A university research group studies walking on many legs and needs a six-legged walking robot as its test machine. The group builds the robots itself, runs them indoors on dry, level floors with loose cables, and takes them by air to public shows. There the robot should read as a spiny creature from some metres away, with no sharp points.

The head must look around. Sensor packages on the back change between runs. Later experiments will let the robot skate on free wheels, which must stay clear of the floor while it walks.

Students maintain it. A damaged leg must come off without disturbing the others, and charging must not need dismantling. Anyone nearby must be able to cut motor power with one push. Releasing that control must not restart anything, and the computer must keep logging.

Cost matters moderately: good bought drives are accepted, special tooling is not. The maker is a small workshop for flat and turned metal parts, without moulds or dies, and assembles by hand.

| Item | Target or limit |
|---|---|
| Robots a year | 5 |
| Payload on the back | 0.5 kg |
| Mass without payload | at most 10 kg |
| Size standing, head lowered | at most 1100 × 700 × 550 mm |
| Running time | 0.7 h at 100 W mean draw |
| Battery | 11.1 V for the group's chargers, under 100 Wh for air travel |
| Walking speed | at least 5 m/min |
| Foot lift in a step | at least 20 mm |
| Cameras | raised by at least 40 mm; then turned at least 70° each way |
| Room under the body after power loss | at least 100 mm |
| Equipment to carry | two 56 mm ball cameras with M4 threads; computer 65 × 56 mm, holes 58 × 49 mm; speaker 76 mm across, 42 mm high |

# The design

**What one foot carries**

Six legs let the robot walk on alternating tripods, so it never has to balance. The hard case is the lone middle leg of a tripod. At the limits the robot weighs (10 + 0.5) × 9.81 = 103 N. If the middle feet stand 251 mm from the centreline and the end feet 177 mm, the lone foot carries 103 × 177 / 428 = 43 N.

The obvious leg has a servo on each joint. With the foot 182 mm from the hip axis and the lift axis 22.5 mm out, the lift servo would hold 43 × 0.16 = 6.9 N m. The large bus servo I can buy stalls at 5.5 N m, and I want long-term torque below a fifth of stall. A bigger servo on every leg would cost mass, and a servo out at the knee would have to be swung at each step.

So I put both servos in the hip and work the shin through links. The lift servo's 35 mm crank pushes a 40 mm coupler on the thigh's tail. A smaller servo of 2.3 N m turns the knee crank, whose 113 mm link holds the shin's lower pin, 98.5 mm below the upper one. In the walking stance, lift crank and coupler are nearly in line, so the foot load has a short lever. I estimate 1.1 N m at the lift crank and 0.35 N m at the knee with about 40 N on the foot. At 43 N the lift's 1.2 N m passes a fifth of stall, but only every other step: for heat that is 1.2 / √2 = 0.85 N m. This is to be tested.

The price is travel. Crank and coupler line up at 58.3°, so lift stops at 58°, and at standing height a foot reaches only some 3 to 18 mm below the floor. Walking, 14 mm higher, leaves 1 to 4 mm. If level floors prove to dip more, the robot must walk lower, at more lift torque.

**Turning the hip in a shallow body**

A swing servo directly above the hip would nearly double the body's depth, because the lift servo and its bearing blocks already fill the 63 mm between the body plates. I lay the swing servo beside the hip, 80 mm away, and join them by a parallelogram with 35 mm arms. It never comes closer than 20° to its dead line. There, stall puts 5.5 / (0.035 × sin 20°) = 460 N into the pair of links. Each link bows 16 mm to pass round the servo's horn, and sees 230 × 16 / 32 + 230 / 24 = 125 MPa, about half the yield of 6061-T6.

Each hip turns on two 8 × 16 × 5 ball bearings, 52 mm apart. The foot load puts 43 × 182 / 52 = 150 N on each. Their stubs stand flat on the body plates and are screwed from outside, so nothing of a leg enters a plate. A leg slides out sideways with its swing drive after 14 screws and two plugs.

Walking asks little of the swing: a 64 mm step turns the hip 20° in 0.6 s, or 5.6 rpm against 58 rpm unloaded.

**Plates, pins and shins**

At five robots a year, laser-cut plate suits nearly everything. It needs no tooling, and spiny outlines cost little extra. Body and hip plates are 2.5 mm, links and cranks 3 mm, all in anodised 6061. Holes that locate something are reamed afterwards, with the plate clamped flat on a drill press table. Every spike has a 1 mm radius.

Shins are 12 mm plate because the wheel's M8 axle screws into the edge and needs 2 mm of wall on either side. That makes them heavy. Each ends in a rubber foot, with a free skate wheel on a spur above it. The wheel meets the floor once the shin leans out by about 40°. In the widest stand it clears the floor by about 8 mm.

Pivots are 7075 pins, hard anodised, in flanged plastic bushes. A spigot locates each pin end and an M3 screw draws the plate against its shoulder. Hip blocks and servo saddles have steps that plate can't give, so they are milled, as are the neck feet. The holder for the pack's socket is printed in PA12.

**Neck and head**

Neck and head weigh about 0.8 kg. Folded, the head's tilt axis lies 85 mm behind the neck pivot, which asks 7.8 × 0.085 = 0.66 N m. That is over a fifth of the small servo's stall if driven directly. A 35 mm crank and 65 mm link bring it to about 0.26 N m folded, and 0.3 N m at most on the way up. The arms rise 58° and lift the head by 48 mm. Tilt holds at most about 7.8 × 0.05 = 0.4 N m. The pan servo stands in the head with its horn downward and, with the head level, carries almost no steady torque.

The head is a floor and a lid on six posts, wrapped in a 0.8 mm band. It holds the computer and two fans, and the cameras stand on the lid as eyes.

**Power, stopping and leads**

The pack is 11.1 V and 8 Ah, 88.8 Wh. Running takes 0.7 × 100 = 70 Wh, so a fifth stays in reserve. Twelve large servos at 3.9 A and nine small ones at 1.3 A draw 58.5 A if all stall. With about 2 A for the converter that slightly exceeds the 60 A fuse, and a blown fuse would stop the computer too. Before release the controller must cap all servos together at 58 A. Each servo also has its own 5 A fuse on a hub board.

The stop button opens a relay and a transistor switch in series, either of which cuts the servos. Only a separate reset button closes them again. The computer has its own supply and stays on. The pack's plug stands out under the carrying handle: pulling it isolates the robot, and charging goes through it.

No joint has a brake. When power goes, the thighs sink onto rubber-sleeved pins between the hip plates. The weight then pushes the knees outward, and cranks turned out level would leave only about 50 mm under the body.

Leads are tied along the body plates. Those for lift and knee arch over the hip axis in a sleeve to a latching plug. The head's sleeve is clipped to the back, a neck arm, a tilt cheek and the head, so each free loop crosses one joint.

**Building it**

Each leg is finished on the bench. The body is closed and wired, then the legs slide in, then neck and head go on, and the battery goes in last through a hatch below. Four screws release its tray.

**Check against the brief**

- Five a year: no moulds or dies. Milling and printing aren't flat or turned work, so the workshop must confirm them or order them out. Cost: not costed; the 21 servos must be priced first.
- Payload 0.5 kg: to be tested. Loop pads and spare holes take it.
- Mass: to be tested. My budget is 8 kg, and the thick shins may bring it to about 9 kg.
- Size: met, 985 × 620 × 495 mm of 1100 × 700 × 550 mm.
- Running time: to be tested. The pack covers 0.7 h if the mean draw holds at 100 W.
- Battery: met, 11.1 V and 88.8 Wh, under 100 Wh.
- Speed: to be tested. 64 mm in 0.6 s is 6.4 m/min.
- Foot lift: 28 mm planned, to be tested under load and over loose cables.
- Cameras: met, 48 mm of rise against 40 mm, and ±80° of pan against 70° once raised. Folded, the controller must restrict pan and tilt.
- Room after power loss: missed. It is about 120 mm after an estimated 58 mm of sinking from walking height, and about 105 mm from the wide stand, to be tested. That holds only if the unpowered knees don't let the feet slide further out. So before release each knee crank needs a fixed stop that keeps 100 mm under the body, which the model doesn't have. Its place and shape have to be worked out: a tooth on the hip plates 5° past the widest stand gets in the way of the crank's pin as the leg moves, and any stop may take travel that skating needs.
- Equipment: met; the lid takes both 56 mm cameras on M4 screws, the head's floor the computer on 58 × 49 mm holes, and the 63 mm between the body plates the 42 mm speaker.
- Leg change, charging and no sharp points: met, by 14 screws and two plugs, the plug under the handle, and 1 mm radii. Spiny look: to be judged on the first robot.
- Stop and restart: to be tested on the first hub board.
- Free wheels: clear of the floor by about 8 mm in the widest stand and by more in walking, where the shins lean less; skating is to be tested.

The weak spots are mine. About 6 N sideways at a foot may bring a knee to its short-term rating. If walking causes more, the knee crank must become shorter. Drawing the feet in from the wide stand loads the servos above their long-term level for about two seconds. Apart from the thighs' buffers, joint limits exist only in software, the feet don't sense the ground, and the joints aren't sealed. Near its dead line a stalled lift servo would put far more than the swing's 460 N into its couplers. So within 20° of that line the controller must allow it no more than 460 × 0.035 = 16 N m times the sine of the angle between crank and coupler, which holds the couplers to the same 460 N. That limit isn't in the model yet.

design.py (build123d, millimetres) builds the pieces and their assembly, and ends with product, the parts list, where each made piece names the folder of its shop programs. Its other words: bodies: what moves as one, the first standing still; joins: how the copies of a body hold; joints: a tree, each at 0 in the pose drawn; loops: pins that close a linkage; cables: drawn only; order: each copy with the way it comes from, and how far; show: about six seconds of the product at work; yearly: how many are made in a year; spec: the ratings, loads, sizes and flows of such a product; drives: what moves each axis; tools: tool points with their payload; balances: it walks, flies, swims or balances. Part 1 of 3:

FILE: design.py
import math
from functools import cache

from build123d import *


# ---------------------------------------------------------------- stock and holes
PLATE = 3  # links, cranks, cheeks and the head's floor
DECK = 2.5  # the two body plates, and the hip plates
BLADE = 12  # precision plate, within 0.1 of its thickness
LID = 2  # the head's top
CLEAR = {2: 2.2, 2.5: 2.7, 3: 3.2, 4: 4.3, 5: 5.3}  # clearance holes by thread
SINK = {2.5: 5.6, 3: 6.72}  # ISO 10642 heads
PITCH = {2: 0.4, 2.5: 0.45, 3: 0.5, 4: 0.7, 5: 0.8, 8: 1.25}
LEAD_IN = 0.3

# ---------------------------------------------------------------- bus servos: output along z, case toward -x
LUG_Z = 17  # both sizes are clamped between faces 34 apart
LARGE = dict(nose=13, tail=48.1, half=20.1, boss=(41, 13.5), boss_z=20, horn_d=28, horn_z=(20.3, 24), circle=22, screw=2.5, flank=-40,
             lugs=[(x, s * y) for x, y in ((-19, 17.3), (-41, 17.3), (-45.3, 11)) for s in (1, -1)])  # Dynamixel MX-64 faces
SMALL = dict(nose=12, tail=38.6, half=17.8, boss=(31, 11), boss_z=17.75, horn_d=22, horn_z=(17.1, 20.5), circle=16, screw=2, flank=-22,
             lugs=[(x, s * y) for x, y in ((3.5, 15), (-13, 15), (-29.5, 15), (-36, 8.5)) for s in (1, -1)])  # Dynamixel MX-28 faces
LUG_DEPTH = 7
SERVO_PLAY = 0.3  # round a servo's boss
BUS_PLUG, SOCKET_DEPTH = (9.9, 3.9, 7.9), 7.4  # Molex 5264, three poles; a case has one socket in each flank
CASE_SEAM_Z, SEAM = 8, 0.6  # between the middle of a case and its two covers

# ---------------------------------------------------------------- pivots: a shouldered pin, spigoted and screwed into two plates, in two flanged bushes
BUSH_BORE, BUSH_D, BUSH_L, BUSH_FLANGE_D, BUSH_FLANGE = 6, 8, 4, 12, 1  # sold oversize for an H7 hole; every flange is trapped
PIN_D = BUSH_BORE - 0.06
PIN_COLLAR_D, TOMMY_HOLE = 7.5, 2
SPIGOT_SEAT, SPIGOT_D, SPIGOT_L = 4.5, 4.45, 2.2  # seat reamed H7
END_PLAY, NECK_LINK_PLAY = 0.15, 0.3  # each side; the neck links also span two plates and a servo
BOSS_R = 7.5
LINK_Z = BLADE / 2 + BUSH_FLANGE + END_PLAY  # inner face of the thighs and lower links
COUPLER_Z = SMALL["horn_z"][1]  # inner face of couplers, swing links, knee cranks and neck arms
CRANK_Z = LARGE["horn_z"][1]  # inner face of the large cranks
NECK_LINK_Z = COUPLER_Z + PLATE + BUSH_FLANGE + NECK_LINK_PLAY
PINS = {"Thigh pin": (LUG_Z, LINK_Z), "Link pin": (COUPLER_Z, LINK_Z), "Crank pin": (CRANK_Z, COUPLER_Z), "Blade pin": (LINK_Z, None),
        "Neck rod": (COUPLER_Z, LUG_Z), "Neck pin": (NECK_LINK_Z, None)}  # half length between the shoulders, and the plate face that its collar locates
PIN_THREAD = 9  # M3
TIE_D = 5

# ---------------------------------------------------------------- leg, in its own plane: x outward, y up, origin on the lift servo's axis
HIP_TO_LIFT = 22.5
KNEE = (64.5, -10)
THIGH_PIVOT = (65, 40)
CRANK = 35
COUPLER = 40
THIGH, THIGH_TAIL, THIGH_TAIL_ANGLE = 79, 35, 105
LOWER_LINK, LOWER_LINK_BOW, LINK_W = 113, 28, 11
BLADE_PINS = 98.5
THIGH_TIE = (-4.5, 18)
BUFFER, BUFFER_PIN_D, BUFFER_SLEEVE = (62.5, 60.5), 6, (10, 2 * LUG_Z)  # without power the thighs rest on it, just past the end of the lift
LOWER_TIE_AT = 0.11  # along the link's arc
BLOCK_Y = (21.5, 28.5)  # the hip blocks lie above and below the lift servo
BLOCK_X = (-26.5, 16.5)  # from the hip's axis
BLOCK_TAIL_R, BLOCK_TAIL_ROOT = 7, 12
BLOCK_SCREWS = [-23 + 12 * k for k in range(4)]
SIDE_THREAD = 6.2
HIP_BEARING = (8, 16, 5, 10.6)  # 688, shielded: bore, outside, width, inner ring
BLOCK_BORE, BLOCK_SEAT = 13.5, 15.99  # seat N7
BLOCK_WINDOW, BLOCK_FORK, BLOCK_HOLLOW, BLOCK_R = (-24, -11), 11, 8, 3.5  # from and to, root of the fork, half width, inside corners
BLOCK_NOTCH_X, BLOCK_NOTCH, BLOCK_REBATE = -17, (28, 6), (5.5, 1)  # a closed way for the lift servo's lead, between block and servo
STUB_D, STUB_COLLAR_D, STUB_SEAT, STUB_SEAT_L = 8.008, 9.8, 6, 2  # journal m5; the seat is H7 in stub and plate
HIP_SCREW_HEAD, HIP_SCREW_SHOULDER, HIP_SCREW_L = (10, 2.5), (5.98, 4), 10  # a shoulder screw M5 centres each stub from outside
STUB_AF, STUB_HEXAGON = 10, 2.4  # for a thin spanner between block and plate
# Outlines are lists of corners: x, y, radius, and the bow of the side that follows.
POINT_R = 1  # every tooth and spike is blunt
HIP_OUTLINE = [(-49.5, -28.5, 2), (-8, -28.5, 0.5), (-8.5, -38.5, POINT_R, 2.5), (16, -26.5, 20), (42, -27, 20), (62, -31, 14, -2), (83.5, -22, 12, -2.5),
               (85, 44, POINT_R), (80, 31, 0.8), (75.5, 62, POINT_R), (72.5, 48, 0.8), (64.5, 79, POINT_R), (62, 65, 0.8), (49.5, 94, POINT_R), (48.5, 81, 0.8),
               (28.5, 97.5, POINT_R, 3), (-8, 40, 6), (-9, 28.5, 0.5), (-49.5, 28.5, 2)]
HIP_WINDOW = [(18.5, 8, 12), (19, -12, 9), (32, -21, 10), (44.5, -12, 9), (45, 26, 10), (56, 47, 8), (48, 70, 10), (33, 74, 10, -2), (5, 38, 12), (9, 20, 8)]
ARCH, ARCH_ANGLE, ARCH_W = (10.9, 56.1), 55, 9.4  # middle, slope and width of the hip plate's rear rim
LEAD_TIES, LEAD_TIE_W = [((36, 75.8), 0), ((51.5, 68.1), -60), ((53.9, 36.6), -118)], 6  # place and heading of the knee's lead; each tie goes through a hole and the window
THIGH_OUTLINE = [(-16.5, 33), (-7, -5.5, 10, -7), (82, -6.5), (75, 6, 0, 7), (18, 1, 0, 5.5), (-2.5, 34.5)]
SPIKE = (47, 69)
TEETH = [((38.5, 9.5), (52.5, 24.5)), ((29.5, -31), (43.5, -18.5)), ((19.5, -71), (33.5, -59.5)), ((9.5, -109), (22.5, -98.5)),
         ((-2.5, -143), (10.5, -134)), ((-14, -176), (-3, -168)), ((-26.5, -207), (-16, -200)), ((-38.5, -236.5), (-30, -230))]  # root and tip
BLADE_WINDOW = [(36.5, 39, 1.5, -9.5), (-1, -88, 2.5), (9.5, -89, 2.5, -1)]
SPUR_WINDOW = [(-49, -236, 1.5), (-68, -248, 1.5), (-58.5, -258, 1.5)]
FOOT, FOOT_LEAN, FOOT_R, FOOT_SHANK, FOOT_STUD = (-70, -287), 15, 6.5, 4, 8  # centre of the foot's ball
SPUR, SPUR_ANGLE, SPUR_HALF = (-79, -246), 135, 10  # seat of the wheel's axle
AXLE_THREAD, FOOT_THREAD = 14, 9.5
WHEEL_D, WHEEL_W, WHEEL_HUB_D, WHEEL_SEAT = 64, 24, 34, 21.92
WHEEL_BEARING = (8, 22, 7, 12.5)  # 608, shielded
AXLE_COLLAR, AXLE_SLEEVE_D, AXLE_BORE = 2, 12, 8.1

# ---------------------------------------------------------------- body: origin in the middle, between the plates
BACK_HEIGHT = 236
GAP = 63
HIP_X, HIP_Y = 314, 69
SWING_LINK, SWING_LINK_BOW, SWING_LINK_W = 80, 16, 8
SWING_SERVO_ANGLE = 45
SADDLE_X, SADDLE_HALF, SADDLE_PILLAR = (-49.5, -15), (23.8, 21), (-37.8, 7.5)  # at the tail and at the arms' ends; a pillar's inner corner
SADDLE_THREAD, SADDLE_LEAD_IN, FLOAT_HOLE = (-46.3, 20.6), 0.5, 3  # the bottom plate alone locates a swing servo: above, the screws have 0.25 a side
WING_X, WING_TIP, WING_REACH = HIP_X / 2, 60, 123  # each pair of wings is symmetric about WING_X
SPINE, SPINE_HALF = 41, 24
SPINE_WINDOWS = [(10, 77), (96, 217), (239, 304)]
DECK_END = [(279, 61, 6), (307, 80, 10), (322, 80, 10), (332, 46, 30), (322, 16, 30)]
DECK_WAIST = [(9, 80, 6), (31.5, 57.5, 5)]
WING_WINDOW = [(129, SPINE, 5), (63, 107, 4), (46, 90, 2), (95, SPINE, 5)]  # from WING_X
WING_TRIANGLE = [(74, SPINE, 2), (35.5, 79.5, 4), (-3, SPINE, 7)]
HANDLE_X, HANDLE_SPAN, HANDLE_HEIGHT, HANDLE_D, HANDLE_R, HANDLE_THREAD = 42, 101.6, 45, 11, 17, 10
HANDLE_LAND = 9  # plate left round each foot of the handle
STANDOFF_D, STANDOFF_THREAD = 6.5, 9.5
STANDOFFS = [(-HIP_X, 0), (0, 0), (HIP_X, 0), (WING_X - WING_TIP, 114), (WING_X - WING_TIP, -114)]
SPARE_HOLES = {4.3: [(x, 46) for x in (-HIP_X, 0, HIP_X)], 2.7: [(x, 50) for x in (-325, -298, 298, 325)],  # by diameter, on both sides
               2.2: [(x, 28) for x in (-295, -247, -186, -126, -65, -21, 131, 180)] + [(a * WING_X + b * x, 49 + x) for a, b in ((-1, -1), (-1, 1), (1, 1)) for x in (11, 20)]}
PAD_D, PAD_T, LOOP_STRIP = 15, 1, (20, 50)
PADS = [(-228, 0), (-86.5, 0), (86.5, 0), *[(x, s * 32.5) for x in (-203, -113, 108, 203) for s in (1, -1)]]
BATTERY, BATTERY_X, VOLTS = (138, 47, 40), 121, 11.1
HATCH_FROM, HATCH_HALF = 44, 26  # the pack goes in from below, through two of the bottom plate's windows made one
TRAY_T, TRAY_TAB, TRAY_EAR, TRAY_WINDOW = 2, (30, 14), 14, (100, 28)
TRAY_SCREWS = [(x, s * 33.5) for x in (-56, 56) for s in (1, -1)]  # from the battery's middle
CLINCH_HOLE, CLINCH_SHANK, CLINCH_D, CLINCH_H = 4.2, 0.9, 6.3, 1.5  # self-clinching nut M3
STRAP_X, STRAP_W, STRAP_T, FOAM_T = (-10, 40), 12, 1, 1.5
PACK_HOOD, PACK_HOOD_X = (12, 22, 7), 60  # where the leads leave the pack
PACK_SOCKET_AT, PACK_SOCKET_TILT = (26, 33.5), 25  # x and z of its mouth; the plug stands out of the back, under the handle
EC5_D, EC5_NOSE, EC5_PLUG_L, EC5_SOCKET_L, EC5_FLANGE, EC5_SCREW_Y = 10.2, (8.2, 7), 18, 12, (11, 36, 2.5), 14.5  # EC5, with a flange on the socket
HOLDER_PAD, HOLDER_CHEEK, HOLDER_COLLAR = (12, 37, 4), 12, (10.5, 7, 17)  # the collar keeps the leads off the middle standoff: outside, bore, long
INSERT_D, INSERT_L, INSERT_HOLE = 3.5, 4, 5.5  # heat-set insert M2.5
LEAD_POST, LEAD_POST_L = (-86.5, 0), 25  # the pack's leads are clamped on it before they reach the hub
POWER_POLES = 10
HUB, HUB_R, HUB_X, BOARD_T = (90, 84), 6, -WING_X, 1.6
HUB_SCREWS = [(a * 40, b * 32) for a in (1, -1) for b in (1, -1)]
HUB_LEG_X, HUB_LEG_Y = 22, 35  # the six leg sockets
HUB_SOCKETS = {"neck": (-13, 14.5), "converter": (-28, 14), "computer": (27.5, 16.5), "main switch": (-38, 8), "stop button": (-38, -8), "reset button": (-38, -20)}
HUB_INLET, HUB_INLET_HOLE = (38, 7), 4.4  # where the two pack leads are soldered in, either side of the middle
SPACER_D, SPACER_L = 5, 12
PILLAR_AF, PILLAR_L = 5, 10  # hexagon standoff M2.5
CONVERTER, CONVERTER_X, CONVERTER_EARS, CONVERTER_EAR_T = (32, 46, 12), -148, 30, 2
PANEL_X, PANEL_SCREW_Y = -275, 29.5  # the stop button's axis, on the open rear of the back
PANEL_HALF = [(-13, 12, 8), (-6, 34.5, 4), (6, 34.5, 4), (13, 19, 8), (38, 19, 4)]
STOP_D, STOP_COLLAR, STOP_COLLAR_H, STOP_HEAD, STOP_HEAD_H, STOP_RISE, STOP_TRAVEL = 16, 20, 5, 30, 14, 27, 4
STOP_BARREL, STOP_NUT, STOP_NUT_H, STOP_PANEL, STOP_DEEP = 9.5, 20, 4, 2, 28  # the nut's origin is STOP_PANEL above it
STOP_BLOCK, STOP_TAB = (8.8, 17.8), (2.8, 0.5, 6)  # one of two contact blocks, and a solder tab
SWITCH_AT = (27.5, 9.5)  # main switch on the left, reset button on the right: ahead of the stop button, and far below its head
MAIN_D, MAIN_THREAD, MAIN_KNOB, MAIN_DEEP = 12, 12, (9, 5), 24
RESET_HEAD, RESET_CAP, RESET_TRAVEL, RESET_DEEP = (14, 1.5), (9, 2.5), 1.5, 23
KEY_HOLE = 5  # lets a driver through the bottom plate
SPEAKER, SPEAKER_D, SPEAKER_H = (114, -65), 76, 42
SPEAKER_BAND, SPEAKER_LOOP = (21, 8, 2), (46, 22)  # from the base, high, thick; reach and width of its carrying loop

# ---------------------------------------------------------------- cable ways: on the bottom plate past the middle legs, then under the back's rails and wings
BUS_D, BUS_W, LAYER = 1.5, 4.5, 1.7  # a flat lead of 0.5 mm2 cores: thick, wide, and the room that it takes on a plate
CABLE_TIE = (2.5, 1)
HIP_SLEEVE_D, NECK_SLEEVE_D = 5, 6  # braided sleeves on the leads wherever they cross a joint
CLIP_W, CLIP_T, CLIP_REACH = 6, 1, 8  # P-clip: wide, thick, from its screw to the cable
HIP_SOCKET, HIP_SOCKET_AT, HIP_SOCKET_TIE = (9.9, 6.9, 16.9), 1, 6.5  # Molex Micro-Fit, six poles; its mouth and its tie, up the rim from ARCH
HIP_PLUG_L, HIP_PLUG_NOSE, LATCH_W, LATCH_T, LATCH_GAP = 7.9, (8.5, 5.5, 6), 3.4, 1, 1.5
LOW_LANE, RAIL_LANE, RAIL_W = 14.5, (SPINE + SPINE_HALF) / 2, SPINE - SPINE_HALF
LOW_TIES_X, RAIL_TIES_X, TIE_HOLE = (-86.5, 5), (57.5, 124, 187), 3.2  # the low ones go through the bottom plate's cross bars
WING_TIE, WING_RIM_W = (-43.5, 44), 13.5  # from a swing servo's axis, on its crank's side: the rim that its leads come along
HIP_TIE, HIP_RIM_W = (20, -21.6), 9.3  # and the rim that two of them leave by for the hip

# ---------------------------------------------------------------- neck, in the middle plane: x forward, y up from the back
NECK_SERVO = (255, 21)
NECK_ROD = (327, 14)
NECK_ARM, NECK_ARM_BOW, NECK_ARM_W = 100, 12, 14
NECK_LINK_AT = 0.6  # along the arm's arc
NECK_LINK = 65
NECK_CHEEK = [(232, 0, 1), (322, 0, 4), (337, 9, 8), (334, 24, 8, -2.5), (292, 41, 10), (238, 41, 8), (232, 12, 8)]
NECK_CHEEK_WINDOW = [(298, 12, 3), (314, 14, 5), (313, 25, 5), (298, 32, 3)]
NECK_FOOT_X, NECK_FOOT, NECK_FOOT_WAIST = 271, (78, 17, 7), (38, 6)  # long, wide, high
NECK_FOOT_SCREW, NECK_FOOT_Y, NECK_CHEEK_SCREW, NECK_CHEEK_SCREW_Z = 28, 31, 35, 3.5  # from the foot's middle
TILT_TO_PAN, TILT_TO_FLOOR = 24, 20
PAN_BLOCK = (23, 7)  # long, thick
PAN_BLOCK_SCREW = 7.5
TILT_CHEEK = [(-41, -19.5, 4), (12, -19.5, 8), (18, 10, 4), (36, 11.5, 2), (36, 19.5, 1), (12, 19.5, 5), (6, 18.8, 5), (-32.5, 18.8, 3), (-41, 13, 3)]
DECK_CLIPS_X, ARM_CLIP_AT, ARM_CLIP_ANGLE, CHEEK_CLIP = (222, 286), 1 / 3, 5, (-36, 0)  # the head's sleeve is clipped on the left, outboard of cranks and links

# ---------------------------------------------------------------- head: origin on the pan axis, on the underside of the floor
HEAD_R, HEAD_BACK, HEAD_CORNER_Y, HEAD_CORNER_R, HEAD_H = 69, -126, 41, 3, 50
BAND_T, BAND_INSET, BAND_PLAY, BAND_SEAM = 0.8, 0.5, 0.2, 0.6
POST_D, POST_THREAD, POST_ANGLES, POST_BACK_Y, POST_SCREW_Z = 8, 7.5, (22, 90), 31.5, 8
HEAD_WINDOW, PANE_LAP, PANE_T = (-3, 48, 39), 3, 2  # from, to, half width
GRILLE, GRILLE_RINGS, GRILLE_SLOT, GRILLE_BAR = (-63.5, 38), [(17.5, 13), (12.5, 8.2), (7.5, 3.2)], 2.4, 2.4
EYE, EYE_R, EYE_HEIGHT = (-18, 33.5), 28, 32
EYE_BUTTON, EYE_BEZEL_R, EYE_SEAM_Y = (19, 12), 14, 15.5
EYE_THREAD, EYE_LEAD = 8, (-31.5, 31)
EYE_SLOT, GROMMET_LIP = (18, 9), (1.5, 1)  # passes a USB-A plug; wide and thick
LEAD_D, USB_D, POWER_D, THIN_D = 2.5, 3.5, 5, 1.2  # switch leads, USB, 6 mm2 pack leads, coax and fan leads
BUSHING, BUSHING_HOLE, BUSHING_BORE = (-78, 0), 12, 9.5  # behind the tilt cheeks' reach; the hole passes a bus plug
BUSHING_FLANGE, BUSHING_NOSE, BUSHING_BARB, BUSHING_SLIT, BUSHING_PLAY = (15, 1.5), 3, 0.3, 1.2, 0.1
FLOOR_CLIP_AT, FLOOR_CLIP_ANGLE = 12, 150  # from the bushing; the pan's bight lies flat under the head's tail
LID_HOLES = [(-75, 15.5), (-45, 15.5), (53, 35)]  # spare, on both sides
ANTENNA, ANTENNA_KNEE, ANTENNA_WHIP, ANTENNA_LEAN, ANTENNA_SPLAY, ANTENNA_D = (-96.5, 35), 27, 83, 46, 21, 8
SMA_D, SMA_L, SMA_PITCH, SMA_NUT = 6.35, 10, 0.706, 2  # 1/4-36 UNS
VENT_Y, VENT_CIRCLE, VENT_D, VENT_HOLES = 14, 18, 3.2, 10
FAN, FAN_T, FAN_PITCH, FAN_BORE, FAN_HUB, FAN_BLADES = 25, 10, 20, 22.6, 14, 7
FAN_X, FAN_BRACKET, FAN_BRACKET_SCREWS = -112, (56, 37, 14), [(-102.5, 18), (-102.5, -18)]  # wide, high, foot
COMPUTER, COMPUTER_AT = (56, 65), (-68.5, -13.5)  # off the middle, to leave room for its USB plug
COMPUTER_SCREWS = [(x, y) for x in (-24.5, 24.5) for y in (-29, 29)]  # Raspberry Pi pattern, 58 x 49
ADAPTER, ADAPTER_AT = (30, 84), (31, 0)
ADAPTER_SCREWS = [(11, 36), (11, -36), (-11, 17), (-11, -17)]
USB_SHELL, USB_SOCKET, USB_GRIP, USB_ANGLE_GRIP = (12, 4.5, 12), (14.5, 7, 14), (16, 8, 28), (23, 8, 12)  # USB-A: wide, high, long
USB_IN = 9
FLOOR_WINDOWS = [(-88, -50, 17, 42), (-88, -50, -42, -17), (-59, -48, -11, 11), (-38, 14, 23, 54), (-38, 14, -54, -23), (24, 54, -28, 28), (-108, -96, -12, 12)]  # x and y limits

# ---------------------------------------------------------------- pose and ranges, in degrees
LEGS = {"right front": (1, -1, 51, -75), "right middle": (0, -1, 81, -66), "right rear": (-1, -1, 149, -89),
        "left front": (1, 1, 56, -72), "left middle": (0, 1, 86, -81), "left rear": (-1, 1, 156, -90)}  # station, side, swing from straight ahead, knee crank
SWING_RANGE = {1: (20, 125), 0: (55, 125), -1: (55, 160)}
LIFT_RANGE, KNEE_RANGE = (-5, 58), (-138, 0)  # the lift ends just short of where crank and coupler come into line
NECK_ANGLE, HEAD_PITCH = 148.5, 22
NECK_TRAVEL, TILT_RANGE, TILT_LEVEL, PAN_RANGE = 120, (0, 115), 80, (-80, 80)  # the head is level at TILT_LEVEL with the neck upright
# The pose as drawn is a stand on six legs. To walk, the feet are drawn in to STANCE mm from their hips, two at a time, and all six legs raise the body by RISE.
# There each lift crank is nearly in line with its coupler and each foot nearly under its knee's pole, so that a tripod's lone leg has short levers.
STANCE, STANCE_SPREAD, WALKING_KNEE = {1: 168, 0: 182, -1: 168}, 50, (-135, -70)
STEP, STEP_HEIGHT, RISE = 64, 28, 14  # mm

UP = (Align.CENTER, Align.CENTER, Align.MIN)
DOWN = (Align.CENTER, Align.CENTER, Align.MAX)
SIDES = (1, -1)


# ================================================================ plane geometry
def polar(r, angle, about=(0, 0)):
    return about[0] + r * math.cos(math.radians(angle)), about[1] + r * math.sin(math.radians(angle))


def both_sides(*points):
    return [(x, s * y) for x, y in points for s in SIDES]


def heading(a, b):
    return math.degrees(math.atan2(b[1] - a[1], b[0] - a[0]))


def turned(points, angle, origin=(0, 0)):
    return [polar(math.hypot(*p), heading((0, 0), p) + angle, origin) for p in points]


def elbow(a, ra, b, rb, side):
    """The point ra from a and rb from b, left (1) or right (-1) of the line from a to b."""
    d = math.dist(a, b)
    return polar(ra, heading(a, b) + side * math.degrees(math.acos((ra * ra + d * d - rb * rb) / (2 * ra * d))), a)


def on_bow(length, bow, share):
    """A point on the arc from (0, 0) to (length, 0) that hangs down by bow."""
    r = (length * length / 4 + bow * bow) / (2 * bow)
    half = math.degrees(math.asin(length / 2 / r))
    return polar(r, -90 + half * (2 * share - 1), (length / 2, r - bow))


def horn_holes(servo):
    return [polar(servo["circle"] / 2, 22.5 + 45 * k) for k in range(8)]


def inward(station):
    """The way along x from a hip to its swing servo."""
    return -1 if station >= 0 else 1


def swing_servo(station, side):
    """Place of a swing servo, and the way its nose points."""
    return (station * HIP_X + inward(station) * SWING_LINK, side * HIP_Y), -side * (90 + inward(station) * SWING_SERVO_ANGLE)


THIGH_TAIL_PIN = polar(THIGH_TAIL, THIGH_TAIL_ANGLE)
LOWER_TIE = on_bow(LOWER_LINK, LOWER_LINK_BOW, LOWER_TIE_AT)
NECK_LINK_PIN = on_bow(NECK_ARM, NECK_ARM_BOW, NECK_LINK_AT)
FOOT_SEAT = polar(FOOT_SHANK, 90 - FOOT_LEAN, FOOT)
BLOCK_MID = sum(BLOCK_Y) / 2
STUB_COLLAR = GAP / 2 - BLOCK_Y[1]
HIP_PLATE_SCREWS = [BUFFER, *LARGE["lugs"], *turned(SMALL["lugs"], -90, KNEE), *[(x - HIP_TO_LIFT, s * BLOCK_MID) for x in BLOCK_SCREWS for s in SIDES]]
SADDLE_ARM_LUGS, SADDLE_LUGS, SADDLE_THREADS = LARGE["lugs"][:2], LARGE["lugs"][2:], both_sides(SADDLE_THREAD)
SADDLE_SCREWS, SADDLE_CLAMPS = ([p for station, side, _, _ in LEGS.values() for at, nose in [swing_servo(station, side)] for p in turned(points, nose, at)] for points in (SADDLE_LUGS, SADDLE_THREADS))
HIPS = [(station * HIP_X, side * HIP_Y) for station, side, _, _ in LEGS.values()]
NECK_LUGS = [p for p in turned(SMALL["lugs"][2:], 180, NECK_SERVO) if p[1] > NECK_FOOT[2] + 3]
NECK_CHEEK_SCREWS = [(NECK_FOOT_X + s * NECK_CHEEK_SCREW, NECK_CHEEK_SCREW_Z) for s in SIDES]
NECK_FOOT_SCREWS = [(NECK_FOOT_X + a * NECK_FOOT_SCREW, s * NECK_FOOT_Y) for a in SIDES for s in SIDES]
PAN_BLOCK_Y = TILT_TO_FLOOR - (COUPLER_Z - LUG_Z - PLATE) - PAN_BLOCK[1] / 2
TILT_CHEEK_SCREWS = [*SMALL["lugs"][2:6], *[(TILT_TO_PAN + s * PAN_BLOCK_SCREW, PAN_BLOCK_Y) for s in SIDES]]
PAN_LUGS = SMALL["lugs"][:2] + SMALL["lugs"][4:6]
POST_L = HEAD_H - PLATE - LID
HEAD_MID = PLATE + POST_L / 2
BAND_H = POST_L - 2 * BAND_PLAY
HEAD_CORNER = (HEAD_BACK + HEAD_CORNER_R, HEAD_CORNER_Y)
FLANK = heading((0, 0), HEAD_CORNER) - math.degrees(math.acos((HEAD_R - HEAD_CORNER_R) / math.hypot(*HEAD_CORNER)))  # the way a flank faces
POST_IN = BAND_INSET + BAND_T + POST_D / 2
POSTS = [(x, s * y, s * a) for x, y, a in (*[(*polar(HEAD_R - POST_IN, a), a) for a in POST_ANGLES], (HEAD_BACK + POST_IN, POST_BACK_Y, 180)) for s in SIDES]  # x, y, the way it faces
VENTS = [polar(VENT_CIRCLE / 2, 360 / VENT_HOLES * k + 90, (s * VENT_Y, 0)) for s in SIDES for k in range(VENT_HOLES)]  # y, z
FAN_SCREWS = [(s * (VENT_Y + k * FAN_PITCH / 2), HEAD_MID + k * FAN_PITCH / 2) for s in SIDES for k in SIDES]  # y, z
HANDLE_SCREWS, PANEL_SCREWS, CONVERTER_SCREWS = (both_sides(p) for p in ((HANDLE_X, HANDLE_SPAN / 2), (PANEL_X, PANEL_SCREW_Y), (CONVERTER_X, CONVERTER_EARS)))
TIE_HOLES = both_sides(*[(x, LOW_LANE + s * (RAIL_W + CABLE_TIE[1]) / 2) for x in LOW_TIES_X for s in SIDES])
BOARD_SCREWS = turned(COMPUTER_SCREWS, 0, COMPUTER_AT) + turned(ADAPTER_SCREWS, 0, ADAPTER_AT)
LEAD_TIE_HOLES = [polar((LEAD_TIE_W + CABLE_TIE[1]) / 2, angle + 90, p) for p, angle in LEAD_TIES]
MAIN_AT, RESET_AT = both_sides(SWITCH_AT)
EC5_SCREWS, EC5_POLES = both_sides((0, EC5_SCREW_Y)), both_sides((0, POWER_POLES / 2))
PACK_SOCKET = Pos(PACK_SOCKET_AT[0], 0, PACK_SOCKET_AT[1]) * Rot(0, 90 - PACK_SOCKET_TILT, 0)
DECK_CLIPS, ARM_CLIP = [(x, RAIL_LANE) for x in DECK_CLIPS_X], on_bow(NECK_ARM, NECK_ARM_BOW, ARM_CLIP_AT)
FLOOR_CLIP = turned([(FLOOR_CLIP_AT, CLIP_REACH)], FLOOR_CLIP_ANGLE, BUSHING)[0]


# ================================================================ sketches and features
def profile(corners):
    """An outline through corners (x, y, radius, bow): radius rounds the corner, bow bends the side that follows it to the left."""
    corners = [(*c, 0, 0)[:4] for c in corners]
    with BuildSketch() as shape:
        with BuildLine():
            for a, b in zip(corners, corners[1:] + corners[:1]):
                SagittaArc(a[:2], b[:2], a[3]) if a[3] else Line(a[:2], b[:2])
        make_face()
        for radius in sorted({c[2] for c in corners} - {0}):
            fillet([v for v in shape.vertices() if any(c[2] == radius and math.dist(c[:2], (v.X, v.Y)) < 1e-4 for c in corners)], radius)
    return shape.sketch


def box_sketch(x0, x1, y0, y1, radius):
    return profile([(x0, y0, radius), (x1, y0, radius), (x1, y1, radius), (x0, y1, radius)])


def lever(length, root_r, tip_r, waist):
    """Two round ends and a waisted shank between them."""
    lean = math.degrees(math.asin((root_r - tip_r) / length))
    slope = math.degrees(2 * math.atan(2 * waist / length))
    a, b = polar(root_r, 90 - lean - slope), polar(tip_r, 90 - lean + slope, (length, 0))
    with BuildSketch() as shape:
        with BuildLine():
            SagittaArc(a, b, -waist)
            ThreePointArc(b, (length + tip_r, 0), (b[0], -b[1]))
            SagittaArc((b[0], -b[1]), (a[0], -a[1]), -waist)
            ThreePointArc((a[0], -a[1]), (-root_r, 0), a)
        make_face()
    return shape.sketch


def bowed_link(length, bow, width, end_r=BOSS_R, bosses=()):
    """A curved bar with a round boss at each end."""
    with BuildSketch() as shape:
        SlotArc(Edge.make_three_point_arc((0, 0), (length / 2, -bow), (length, 0)), width)
        ends = shape.vertices()
        for at, radius in (((0, 0), BOSS_R), ((length, 0), end_r), *bosses):
            with Locations(at):
                Circle(radius)
        necks = [v for v in shape.vertices() if len({round(e.radius, 3) for e in shape.edges() if any(v.distance(w) < 1e-4 for w in e.vertices())}) > 1 and v not in ends]
        fillet(necks, 6)
    return shape.sketch


def servo_window(servo, play=0.0):
    """The opening for a servo's boss and horn."""
    length, half = servo["boss"]
    with BuildSketch() as shape:
        with Locations((-length / 2, 0)):
            RectangleRounded(length - 2 * play, 2 * (half - play), 3 - play)
        Circle(servo["horn_d"] / 2 + 0.5 - play)
    return shape.sketch


def drill(points, d, z):
    with Locations(*[(x, y, z) for x, y in points]):
        Hole(d / 2)


def sink(points, thread, z, flip=False):
    with Locations(*[Location((x, y, z), (180 * flip, 0, 0)) for x, y in points]):
        CounterSinkHole(CLEAR[thread] / 2, SINK[thread] / 2, counter_sink_angle=90)


def tap(places, thread, depth):
    """Blind threads along -z of each place, with the tap drill's room and point below them."""
    core, pitch = thread - PITCH[thread], PITCH[thread]
    for place in places:
        with Locations(place):
            Cylinder(thread / 2, depth, align=DOWN, mode=Mode.SUBTRACT)
            Cylinder(core / 2, depth + 2 * pitch, align=DOWN, mode=Mode.SUBTRACT)
        with Locations(place * Location((0, 0, -depth - 2 * pitch), (180, 0, 0))):
            Cone(core / 2, 0, 0.3 * core, align=UP, mode=Mode.SUBTRACT)


def facing(point, way):
    return Plane(point, z_dir=way).location


def edge_seat(point, angle):
    """A place on the blade's edge that faces along angle."""
    return Plane((*point, 0), x_dir=(0, 0, 1), z_dir=(*polar(1, angle), 0)).location


def mirrored(part):
    with BuildPart() as other:
        add(part)
        mirror(about=Plane.XZ, mode=Mode.REPLACE)
    return other.part


# ================================================================ body
@cache
def deck_sketch():
    """Four zigzag wings a side on a ladder spine."""
    quarter = [*DECK_WAIST, (WING_X - WING_TIP, WING_REACH, 6), (WING_X, WING_REACH - WING_TIP, 8), (WING_X + WING_TIP, WING_REACH, 6), *DECK_END]
    half = quarter + [(x, -y, r) for x, y, r in reversed(quarter)]
    inner, outer = ([(WING_X + wing * x, y, r) for x, y, r in WING_WINDOW] for wing in (-1, 1))
    land = HANDLE_X + HANDLE_LAND
    by_handle = profile([(land, SPINE, 4), (land, SPINE + land - inner[0][0], 8), *inner[1:]])
    shared = [profile(outer), *[profile([(WING_X + wing * x, y, r) for x, y, r in WING_TRIANGLE]) for wing in SIDES]]
    wings = [*shared, by_handle, *[w.mirror(Plane.YZ) for w in (*shared, profile(inner))]]
    wings += [w.mirror(Plane.XZ) for w in wings]
    outline = profile(half + [(-x, -y, r) for x, y, r in half])
    with BuildSketch() as shape:
        add(outline)
        add(wings, mode=Mode.SUBTRACT)
        for start, end in SPINE_WINDOWS:
            with Locations(*[(s * (start + end) / 2, 0) for s in SIDES]):
                RectangleRounded(end - start, 2 * SPINE_HALF, 2, mode=Mode.SUBTRACT)
    return shape.sketch


def make_top_plate():
    with BuildPart() as plate:
        extrude(deck_sketch(), DECK)
        drill(HIPS, STUB_SEAT, DECK)
        drill(SADDLE_CLAMPS, FLOAT_HOLE, DECK)
        for d, points in SPARE_HOLES.items():
            drill(both_sides(*points), d, DECK)
        drill(HANDLE_SCREWS, CLEAR[5], DECK)
        drill(NECK_FOOT_SCREWS + DECK_CLIPS, 2.5, DECK)
        sink(STANDOFFS, 3, DECK)
        sink(SADDLE_SCREWS + CONVERTER_SCREWS + PANEL_SCREWS + EC5_SCREWS, 2.5, DECK)
    return plate.part


def make_bottom_plate():
    with BuildPart() as plate:
        extrude(deck_sketch(), DECK)
        extrude(box_sketch(HATCH_FROM, SPINE_WINDOWS[1][1], -HATCH_HALF, HATCH_HALF, 2), DECK, mode=Mode.SUBTRACT)
        drill(HIPS, STUB_SEAT, DECK)
        drill([(BATTERY_X + x, y) for x, y in TRAY_SCREWS], CLINCH_HOLE, DECK)
        drill([LEAD_POST, *[(HUB_X + x, y) for x, y in HUB_SCREWS]], CLEAR[2.5], DECK)
        drill(TIE_HOLES, TIE_HOLE, DECK)
        drill(HANDLE_SCREWS, KEY_HOLE, DECK)
        sink(STANDOFFS, 3, 0, flip=True)
        sink(SADDLE_SCREWS + SADDLE_CLAMPS, 2.5, 0, flip=True)
    return plate.part


def tapped_rod(d, length, thread, depth):
    """A rod about its middle, tapped at both ends or right through."""
    with BuildPart() as rod:
        Cylinder(d / 2, length)
        chamfer(rod.edges().filter_by(GeomType.CIRCLE), LEAD_IN)
        if length < 3 * depth:
            Hole(thread / 2)
        else:
            tap([facing((0, 0, s * length / 2), (0, 0, s)) for s in SIDES], thread, depth)
    return rod.part


def make_standoff():
    return tapped_rod(STANDOFF_D, GAP, 3, STANDOFF_THREAD)


def make_hip_stub():
    """Stands flat on a body plate at z = 0, so that a leg slides in between the plates."""
    with BuildPart() as stub:
        with BuildSketch():
            RegularPolygon(STUB_AF / 2, 6, major_radius=False)
        extrude(amount=STUB_HEXAGON)
        Cone(STUB_AF / 2 - LEAD_IN, STUB_AF / 2 - LEAD_IN + STUB_HEXAGON, STUB_HEXAGON, align=UP, mode=Mode.INTERSECT)
        with Locations((0, 0, STUB_COLLAR)):
            Cylinder(STUB_COLLAR_D / 2, STUB_COLLAR - STUB_HEXAGON, align=DOWN)
            Cylinder(STUB_D / 2, HIP_BEARING[2], align=UP)
        chamfer(stub.edges().sort_by(Axis.Z)[-1], LEAD_IN)
        with Locations(facing((0, 0, 0), (0, 0, -1))):
            CounterBoreHole(5 / 2, STUB_SEAT / 2, STUB_SEAT_L)
    return stub.part


SADDLE_H = GAP / 2 - LUG_Z


def saddle_sketch():
    """A fork round the servo's boss."""
    (back, front), (length, boss) = SADDLE_X, LARGE["boss"]
    half = [(back, SADDLE_HALF[0], 3), (front, SADDLE_HALF[1], 3), (front, boss, 2), (-length, boss, 3.3)]
    return profile(half + [(x, -y, r) for x, y, r in reversed(half)])


def make_servo_saddle():
    """Lies on all six lugs of a swing servo at z = 0, and stands on two pillars that are screwed to a body plate."""
    front, inside = SADDLE_PILLAR
    with BuildPart() as saddle:
        extrude(saddle_sketch(), SADDLE_H)
        with Locations((front, 0, PLATE)):
            Box(-front, GAP, SADDLE_H, align=(Align.MIN, Align.CENTER, Align.MIN), mode=Mode.SUBTRACT)
            Box(-2 * front, 2 * inside, SADDLE_H, align=UP, mode=Mode.SUBTRACT)
        chamfer(saddle.edges().group_by(Axis.Z)[-1], SADDLE_LEAD_IN)
        drill(SADDLE_LUGS, FLOAT_HOLE, 0)
        tap([Pos(x, y, SADDLE_H) for x, y in SADDLE_THREADS], 2.5, SIDE_THREAD)
        sink(SADDLE_ARM_LUGS, 2.5, PLATE)
    return saddle.part


def make_swing_link():
    with BuildPart() as link:
        extrude(bowed_link(SWING_LINK, SWING_LINK_BOW, SWING_LINK_W), PLATE)
        drill([(0, 0), (SWING_LINK, 0)], BUSH_D, PLATE)
    return link.part


def make_handle():
    half = HANDLE_SPAN / 2
    with BuildPart() as handle:
        with BuildLine(Plane.YZ):
            FilletPolyline((-half, 0), (-half, HANDLE_HEIGHT), (half, HANDLE_HEIGHT), (half, 0), radius=HANDLE_R)
        with BuildSketch():
            with Locations((0, -half)):
                Circle(HANDLE_D / 2)
        sweep()
        tap([facing((0, s * half, 0), (0, 0, -1)) for s in SIDES], 5, HANDLE_THREAD)
    return handle.part


TRAY_HALF = BATTERY[0] / 2 + TRAY_T  # inner faces of the end tabs; the pack lies clear of the bends


def tray_sketch(half_length):
    """The tray's floor: a strip as wide as the pack, four ears, and a tongue at each end."""
    x, y = TRAY_SCREWS[-2]
    pack, tab, ear = BATTERY[1] / 2, TRAY_TAB[0] / 2, TRAY_EAR / 2
    quarter = [(x - ear, pack, 2), (x - ear, y + 6, 4), (x + ear, y + 6, 4), (x + ear, tab, 2), (half_length, tab, 0)]
    half = quarter + [(a, -b, r) for a, b, r in reversed(quarter)]
    with BuildSketch() as shape:
        add(profile(half + [(-a, -b, r) for a, b, r in half]))
        RectangleRounded(*TRAY_WINDOW, 5, mode=Mode.SUBTRACT)
        with Locations(*TRAY_SCREWS):
            Circle(CLEAR[3] / 2, mode=Mode.SUBTRACT)
    return shape.sketch


def bent_tab(x, way, height, t):
    """Section in XZ of a tab that bends up from a floor of thickness t, with its inner face at x."""
    with BuildSketch(Plane.XZ) as section:
        with Locations((x - way * t, 2 * t)):
            Circle(2 * t)
            Circle(t, mode=Mode.SUBTRACT)
        with Locations((x, t)):
            Rectangle(2 * t, 2 * t, mode=Mode.INTERSECT)
        with Locations((x + way * t / 2, height / 2 + t)):
            Rectangle(t, height - 2 * t)
    return section.sketch


def make_battery_tray():
    with BuildPart() as tray:
        extrude(tray_sketch(TRAY_HALF - TRAY_T), TRAY_T)
        for s in SIDES:
            extrude(bent_tab(s * TRAY_HALF, s, TRAY_TAB[1], TRAY_T), TRAY_TAB[0] / 2, both=True)
    return tray.part


def make_switch_panel():
    """A bridge across the rear window, screwed under both rails of the back."""
    with BuildPart() as panel:
        extrude(profile(PANEL_HALF + [(x, -y, r) for x, y, r in reversed(PANEL_HALF)]), PLATE)
        drill([(0, 0)], STOP_D + 0.2, PLATE)
        drill([MAIN_AT, RESET_AT], MAIN_D + 0.2, PLATE)
        drill(both_sides((0, PANEL_SCREW_Y)), 2.5, PLATE)
    return panel.part


def make_socket_holder():
    """A pad under the back's middle bar, with two cheeks that take the flange of the pack's socket. Origin in the middle of the body."""
    (long, wide, thick), (high, _, flange), (collar, bore, drop), top = HOLDER_PAD, EC5_FLANGE, HOLDER_COLLAR, GAP / 2
    seat = turned([(-flange, high / 2), (-flange, -high / 2), (-flange - HOLDER_CHEEK, -high / 2)], PACK_SOCKET_TILT, PACK_SOCKET_AT)
    side = profile([(-long / 2, top), (SPINE_WINDOWS[0][0] + 1, top), *seat[:2], (*seat[2], 5), (long / 2, top - thick), (-long / 2, top - thick, 1)])
    with BuildPart() as holder:
        extrude(Plane.XZ * side, wide / 2, both=True)
        with Locations((long / 2, 0, top)):
            Box(GAP, POWER_POLES + EC5_D + 2 * LEAD_IN, GAP, align=(Align.MIN, Align.CENTER, Align.CENTER), mode=Mode.SUBTRACT)
        with Locations((0, 0, top - drop)):
            Cylinder(collar / 2, drop, align=UP)
            Cone(bore / 2 + 2 * LEAD_IN, bore / 2, 2 * LEAD_IN, align=UP, mode=Mode.SUBTRACT)
        drill([(0, 0)], bore, top)
        drill(EC5_SCREWS, INSERT_D, top)
        with Locations(*[PACK_SOCKET * Pos(x, y, -flange) for x, y in EC5_SCREWS]):
            Cylinder(INSERT_D / 2, INSERT_HOLE, align=DOWN, mode=Mode.SUBTRACT)
    return holder.part


def make_hub_board():
    with BuildPart() as board:
        with BuildSketch():
            RectangleRounded(*HUB, HUB_R)
        extrude(amount=BOARD_T)
        drill(HUB_SCREWS, CLEAR[2.5], BOARD_T)
        drill(both_sides(HUB_INLET), HUB_INLET_HOLE, BOARD_T)
    return board.part


# ================================================================ leg
@cache
def make_left_hip_plate():
    with BuildPart() as plate:
        extrude(profile(HIP_OUTLINE), DECK)
        for opening in (profile(HIP_WINDOW), servo_window(LARGE), servo_window(SMALL).moved(Location(KNEE, -90))):
            extrude(opening, DECK, mode=Mode.SUBTRACT)
        drill([THIGH_PIVOT], SPIGOT_SEAT, DECK)
        drill(LEAD_TIE_HOLES, TIE_HOLE, DECK)
        sink(HIP_PLATE_SCREWS, 2.5, DECK)
    return plate.part


def make_right_hip_plate():
    return mirrored(make_left_hip_plate())


BLOCK_THREADS = [facing((x, s * LUG_Z, BLOCK_MID), (0, s, 0)) for s in SIDES for x in BLOCK_SCREWS]


def block_sketch():
    back, front = BLOCK_X
    nose = polar(BLOCK_TAIL_R, 120, (-CRANK, 0))
    fork = [(front, -BLOCK_HOLLOW, 1), (BLOCK_FORK, -BLOCK_HOLLOW, BLOCK_R), (BLOCK_FORK, BLOCK_HOLLOW, BLOCK_R), (front, BLOCK_HOLLOW, 1)]
    return profile([(front, LUG_Z, 1), (back, LUG_Z, 0), (back, BLOCK_TAIL_ROOT, BLOCK_R), (*nose, 0, -BLOCK_TAIL_R / 2), (nose[0], -nose[1]),
                    (back, -BLOCK_TAIL_ROOT, BLOCK_R), (back, -LUG_Z, 0), (front, -LUG_Z, 1), *fork])


def make_hip_block():
    """Origin on the hip's axis, at the height of the lift servo's axis. The swing link works on its tail."""
    low, high = BLOCK_Y
    with BuildPart() as block:
        extrude(block_sketch().moved(Location((0, 0, low))), high - low)
        extrude(box_sketch(*BLOCK_WINDOW, -BLOCK_HOLLOW, BLOCK_HOLLOW, BLOCK_R), high, mode=Mode.SUBTRACT)
        with BuildSketch():
            with Locations((BLOCK_NOTCH_X, 0)):
                SlotOverall(*BLOCK_NOTCH, rotation=90)
        extrude(amount=high, mode=Mode.SUBTRACT)
        with Locations(*[(0, s * (LUG_Z - BLOCK_REBATE[0] / 2), low) for s in SIDES]):
            Box(2 * CRANK, *BLOCK_REBATE, align=UP, mode=Mode.SUBTRACT)
        with Locations((BLOCK_X[0], 0, low)):
            Box(CRANK, 2 * LUG_Z, CRANK_Z - low, align=(Align.MAX, Align.CENTER, Align.MIN), mode=Mode.SUBTRACT)
        with Locations((0, 0, high)):
            CounterBoreHole(BLOCK_BORE / 2, BLOCK_SEAT / 2, HIP_BEARING[2])
            Cone(BLOCK_SEAT / 2, BLOCK_SEAT / 2 + LEAD_IN, LEAD_IN, align=DOWN, mode=Mode.SUBTRACT)
        with Locations((-CRANK, 0, high)):
            CounterSinkHole(SPIGOT_SEAT / 2, SINK[3] / 2, counter_sink_angle=90)
        tap(BLOCK_THREADS, 2.5, SIDE_THREAD)
    return block.part


def crank(servo, root_r, tip_hole):
    with BuildPart() as arm:
        extrude(lever(CRANK, root_r, BOSS_R, 1.5), PLATE)
        drill(horn_holes(servo), CLEAR[servo["screw"]], PLATE)
        drill([(0, 0)], servo["circle"] - 10 if servo is SMALL else 8.2, PLATE)
        drill([(CRANK, 0)], tip_hole, PLATE)
    return arm.part


def make_large_crank():
    return crank(LARGE, 14.5, SPIGOT_SEAT)


def make_knee_crank():
    return crank(SMALL, 11.5, SPIGOT_SEAT)


def make_coupler():
    with BuildPart() as link:
        extrude(lever(COUPLER, BOSS_R, BOSS_R, 1), PLATE)
        drill([(0, 0)], BUSH_D, PLATE)
        drill([(COUPLER, 0)], SPIGOT_SEAT, PLATE)
    return link.part


def make_thigh():
    with BuildPart() as thigh:
        with BuildSketch():
            add(profile(THIGH_OUTLINE))
            with Locations(THIGH_TAIL_PIN, (THIGH, 0)):
                Circle(BOSS_R)
        extrude(amount=PLATE)
        drill([(0, 0), THIGH_TAIL_PIN], BUSH_D, PLATE)
        drill([(THIGH, 0)], SPIGOT_SEAT, PLATE)
        drill([THIGH_TIE], CLEAR[2.5], PLATE)
    return thigh.part


def make_lower_link():
    with BuildPart() as link:
        extrude(bowed_link(LOWER_LINK, LOWER_LINK_BOW, LINK_W), PLATE)
        drill([(0, 0)], BUSH_D, PLATE)
        drill([(LOWER_LINK, 0)], SPIGOT_SEAT, PLATE)
        drill([LOWER_TIE], CLEAR[2.5], PLATE)
    return link.part


def make_shin_blade():
    """Origin on the upper pin, the lower pin straight below it."""
    back = [corner for notch, tip in TEETH for corner in ((*notch, POINT_R), (*tip, POINT_R, -0.8))]
    sole = [polar(s * BLADE / 2, -FOOT_LEAN, FOOT_SEAT) for s in SIDES]
    seat = [polar(s * SPUR_HALF, SPUR_ANGLE + 90, SPUR) for s in SIDES]
    front = [(*sole[1], 0, -2.5), (*seat[0], POINT_R), (*seat[1], POINT_R), (-52, -226, 25, -8.5), (-12.5, -112, 20), (-7.5, -92, 20, -1), (-9, 4, 8, -5)]
    with BuildPart() as blade:
        extrude(profile([(*SPIKE, POINT_R), *back, sole[0], *front]), BLADE / 2, both=True)
        for window in (BLADE_WINDOW, SPUR_WINDOW):
            extrude(profile(window), BLADE / 2, both=True, mode=Mode.SUBTRACT)
        drill([(0, 0), (0, -BLADE_PINS)], BUSH_D, 0)
        tap([edge_seat(SPUR, SPUR_ANGLE)], 8, AXLE_THREAD)
        tap([edge_seat(FOOT_SEAT, -90 - FOOT_LEAN)], 4, FOOT_THREAD)
    return blade.part


def pin_sizes(name):
    """Length of a pin between its shoulders, and of its collar."""
    half, plate = PINS[name]
    return 2 * half, plate and 2 * (plate - BUSH_FLANGE - END_PLAY)

def pin(name):
    length, collar = pin_sizes(name)
    with BuildPart() as pivot:
        Cylinder(SPIGOT_D / 2, length + 2 * SPIGOT_L)
        chamfer(pivot.edges().filter_by(GeomType.CIRCLE), LEAD_IN)
        Cylinder(PIN_D / 2, length)
        if collar:
            Cylinder(PIN_COLLAR_D / 2, collar)
            with Locations(facing((0, 0, 0), (1, 0, 0))):
                Hole(TOMMY_HOLE / 2)
        tap([facing((0, 0, s * (length / 2 + SPIGOT_L)), (0, 0, s)) for s in SIDES], 3, PIN_THREAD)
    return pivot.part


def make_thigh_pin():
    return pin("Thigh pin")


def make_link_pin():
    return pin("Link pin")


def make_crank_pin():
    return pin("Crank pin")


def make_blade_pin():
    return pin("Blade pin")


def make_link_tie():
    return tapped_rod(TIE_D, 2 * LINK_Z, 2.5, PIN_THREAD)


def make_buffer_pin():
    return tapped_rod(BUFFER_PIN_D, 2 * LUG_Z, 2.5, SIDE_THREAD)


def ring(outside, bore, length):
    with BuildPart() as sleeve:
        Cylinder(outside / 2, length, align=UP)
        Hole(bore / 2)
    return sleeve.part


def make_axle_collar():
    return ring(AXLE_SLEEVE_D, AXLE_BORE, AXLE_COLLAR)


def make_bearing_spacer():
    return ring(AXLE_SLEEVE_D, AXLE_BORE, WHEEL_W - 2 * WHEEL_BEARING[2])


# ================================================================ neck
@cache
def make_right_neck_cheek():
    with BuildPart() as cheek:
        extrude(profile(NECK_CHEEK), PLATE)
        extrude(servo_window(SMALL).moved(Location(NECK_SERVO, 180)), PLATE, mode=Mode.SUBTRACT)
        extrude(profile(NECK_CHEEK_WINDOW), PLATE, mode=Mode.SUBTRACT)
        drill([NECK_ROD], BUSH_D, PLATE)
        sink(NECK_LUGS, 2.5, PLATE)
        sink(NECK_CHEEK_SCREWS, 2.5, 0, flip=True)
    return cheek.part


def make_left_neck_cheek():
    return mirrored(make_right_neck_cheek())


NECK_FOOT_HOLES = [(s * NECK_FOOT_SCREW, NECK_FOOT_Y - LUG_Z - PLATE) for s in SIDES]
NECK_FOOT_THREADS = [facing((s * NECK_CHEEK_SCREW, 0, NECK_CHEEK_SCREW_Z), (0, -1, 0)) for s in SIDES]


def neck_foot_sketch():
    (length, wide, _), (waist, web) = NECK_FOOT, NECK_FOOT_WAIST
    half = [(length / 2, 0, 0), (length / 2, wide, 5), (waist / 2, wide, 3), (waist / 2, web, 5)]
    return profile(half + [(-x, y, r) for x, y, r in reversed(half)])


def make_neck_foot():
    """Origin in the middle of the lower edge that meets the cheek."""
    with BuildPart() as foot:
        extrude(neck_foot_sketch(), NECK_FOOT[2])
        drill(NECK_FOOT_HOLES, CLEAR[2.5], NECK_FOOT[2])
        tap(NECK_FOOT_THREADS, 2.5, SIDE_THREAD)
    return foot.part


def make_neck_crank():
    return crank(SMALL, 11.5, BUSH_D)


def make_neck_link():
    with BuildPart() as link:
        extrude(lever(NECK_LINK, 6.5, 6.5, 1.5), PLATE)
        drill([(0, 0), (NECK_LINK, 0)], SPIGOT_SEAT, PLATE)
    return link.part


def make_neck_arm():
    with BuildPart() as arm:
        extrude(bowed_link(NECK_ARM, NECK_ARM_BOW, NECK_ARM_W, 11.5), PLATE)
        drill([(0, 0)], SPIGOT_SEAT, PLATE)
        drill([NECK_LINK_PIN], BUSH_D, PLATE)
        drill(turned(horn_holes(SMALL), 0, (NECK_ARM, 0)), CLEAR[2], PLATE)
        sink([ARM_CLIP], 2.5, PLATE)
    return arm.part


def make_neck_rod():
    return pin("Neck rod")


def make_neck_pin():
    return pin("Neck pin")


@cache
def make_right_tilt_cheek():
    with BuildPart() as cheek:
        extrude(profile(TILT_CHEEK), PLATE)
        extrude(servo_window(SMALL), PLATE, mode=Mode.SUBTRACT)
        sink(TILT_CHEEK_SCREWS, 2.5, PLATE)
    return cheek.part


def make_left_tilt_cheek():
    with BuildPart() as cheek:
        add(mirrored(make_right_tilt_cheek()))
        sink([CHEEK_CLIP], 2.5, 0, flip=True)
    return cheek.part


PAN_BLOCK_THREADS = [facing((a * PAN_BLOCK_SCREW, s * LUG_Z, 0), (0, s, 0)) for s in SIDES for a in SIDES]


def make_pan_block():
    length, thick = PAN_BLOCK
    with BuildPart() as block:
        Box(length, 2 * LUG_Z, thick)
        drill(horn_holes(SMALL), CLEAR[2], 0)
        tap(PAN_BLOCK_THREADS, 2.5, SIDE_THREAD)
    return block.part


# ================================================================ head
def head_sketch(inset=0.0):
    big, small = HEAD_R - inset, HEAD_CORNER_R - inset
    a, b, c, d = polar(big, FLANK), polar(small, FLANK, HEAD_CORNER), polar(small, (FLANK + 180) / 2, HEAD_CORNER), polar(small, 180, HEAD_CORNER)
    with BuildSketch() as shape:
        with BuildLine():
            ThreePointArc((a[0], -a[1]), (big, 0), a)
            for s in SIDES:
                Line((a[0], s * a[1]), (b[0], s * b[1]))
                ThreePointArc(*[(x, s * y) for x, y in (b, c, d)])
            Line(d, (d[0], -d[1]))
        make_face()
    return shape.sketch


def grille_sketch():
    """Three oval rings of slots, held by a cross of bars."""
    clear = (GRILLE_SLOT + GRILLE_BAR) / 2
    with BuildSketch() as shape:
        for a, b in GRILLE_RINGS:
            start, end = math.asin(clear / b), math.acos(clear / a)
            spans = [(start, math.pi - start)] if (a, b) == GRILLE_RINGS[-1] else [(start, end), (math.pi - end, math.pi - start)]
            for (t0, t1), s in ((span, s) for span in spans for s in SIDES):
                SlotArc(Edge.make_three_point_arc(*[(a * math.cos(t), s * b * math.sin(t)) for t in (t0, (t0 + t1) / 2, t1)]), GRILLE_SLOT)
    return shape.sketch


def make_head_top():
    back, front, half = HEAD_WINDOW
    with BuildPart() as top:
        extrude(head_sketch(), LID)
        extrude(box_sketch(back, front, -half, half, 1.5), LID, mode=Mode.SUBTRACT)
        for at in both_sides(GRILLE):
            extrude(grille_sketch().moved(Location(at)), LID, mode=Mode.SUBTRACT)
        drill(both_sides(EYE), CLEAR[4], LID)
        with BuildSketch():
            with Locations(*both_sides(EYE_LEAD)):
                SlotOverall(*EYE_SLOT, rotation=90)
        extrude(amount=LID, mode=Mode.SUBTRACT)
        drill(both_sides(*LID_HOLES), CLEAR[2], LID)
        drill(both_sides(ANTENNA), 6.5, LID)  # SMA bulkhead
        drill([p[:2] for p in POSTS], CLEAR[3], LID)
    return top.part


def make_head_floor():
    with BuildPart() as floor:
        extrude(head_sketch(), PLATE)
        for opening in (servo_window(SMALL), *[box_sketch(*w, 4) for w in FLOOR_WINDOWS]):
            extrude(opening, PLATE, mode=Mode.SUBTRACT)
        drill([BUSHING], BUSHING_HOLE, PLATE)
        drill([FLOOR_CLIP, *BOARD_SCREWS, *FAN_BRACKET_SCREWS], 2.5, PLATE)
        sink(PAN_LUGS, 2.5, 0, flip=True)
        drill([p[:2] for p in POSTS], CLEAR[3], PLATE)
    return floor.part


def post_screws(post):
    """Places on the band's outside, about its middle height, of the two screws that go into a post."""
    x, y, way = post
    return [facing((*polar(POST_D / 2 + BAND_T, way, (x, y)), s * POST_SCREW_Z), (*polar(1, way), 0)) for s in SIDES]


def make_head_band():
    back = HEAD_BACK + BAND_INSET
    with BuildPart() as band:
        extrude(head_sketch(BAND_INSET), BAND_H / 2, both=True)
        extrude(head_sketch(BAND_INSET + BAND_T), BAND_H / 2, both=True, mode=Mode.SUBTRACT)
        with Locations((back, 0, 0)):
            Box(4 * BAND_T, BAND_SEAM, BAND_H, mode=Mode.SUBTRACT)
        with Locations(*[facing((back, y, z), (-1, 0, 0)) for y, z in VENTS]):
            Cylinder(VENT_D / 2, 4 * BAND_T, mode=Mode.SUBTRACT)
        with Locations(*[place for post in POSTS for place in post_screws(post)]):
            Cylinder(CLEAR[2.5] / 2, 4 * BAND_T, mode=Mode.SUBTRACT)
    return band.part


def make_head_post():
    with BuildPart() as post:
        add(tapped_rod(POST_D, POST_L, 3, POST_THREAD))
        with Locations(*[facing((0, 0, s * POST_SCREW_Z), (1, 0, 0)) for s in SIDES]):
            Hole(2.5 / 2)
    return post.part


def make_head_window():
    back, front, half = HEAD_WINDOW
    with BuildPart() as pane:
        extrude(box_sketch(back - PANE_LAP, front + PANE_LAP, -half - PANE_LAP, half + PANE_LAP, 6), PANE_T)
    return pane.part


def make_fan_bracket():
    """Origin on the head's floor, under the face that the fans lie on."""
    wide, high, foot = FAN_BRACKET
    with BuildPart() as bracket:
        extrude(box_sketch(2 * TRAY_T, foot, -wide / 2, wide / 2, 0), TRAY_T)
        extrude(bent_tab(TRAY_T, -1, high, TRAY_T), wide / 2, both=True)
        with Locations(*[facing((0, s * VENT_Y, HEAD_MID - PLATE), (-1, 0, 0)) for s in SIDES]):
            Hole(FAN_BORE / 2)
        with Locations(*[facing((0, y, z - PLATE), (-1, 0, 0)) for y, z in FAN_SCREWS]):
            Hole(2 / 2)
        drill([(x - FAN_X, y) for x, y in FAN_BRACKET_SCREWS], CLEAR[2.5], TRAY_T)
    return bracket.part


# ================================================================ bought parts
def socket(servo, side):
    """The mouth of the bus socket in one flank."""
    return Plane((servo["flank"], side * servo["half"], 0), (1, 0, 0), (0, side, 0)).location
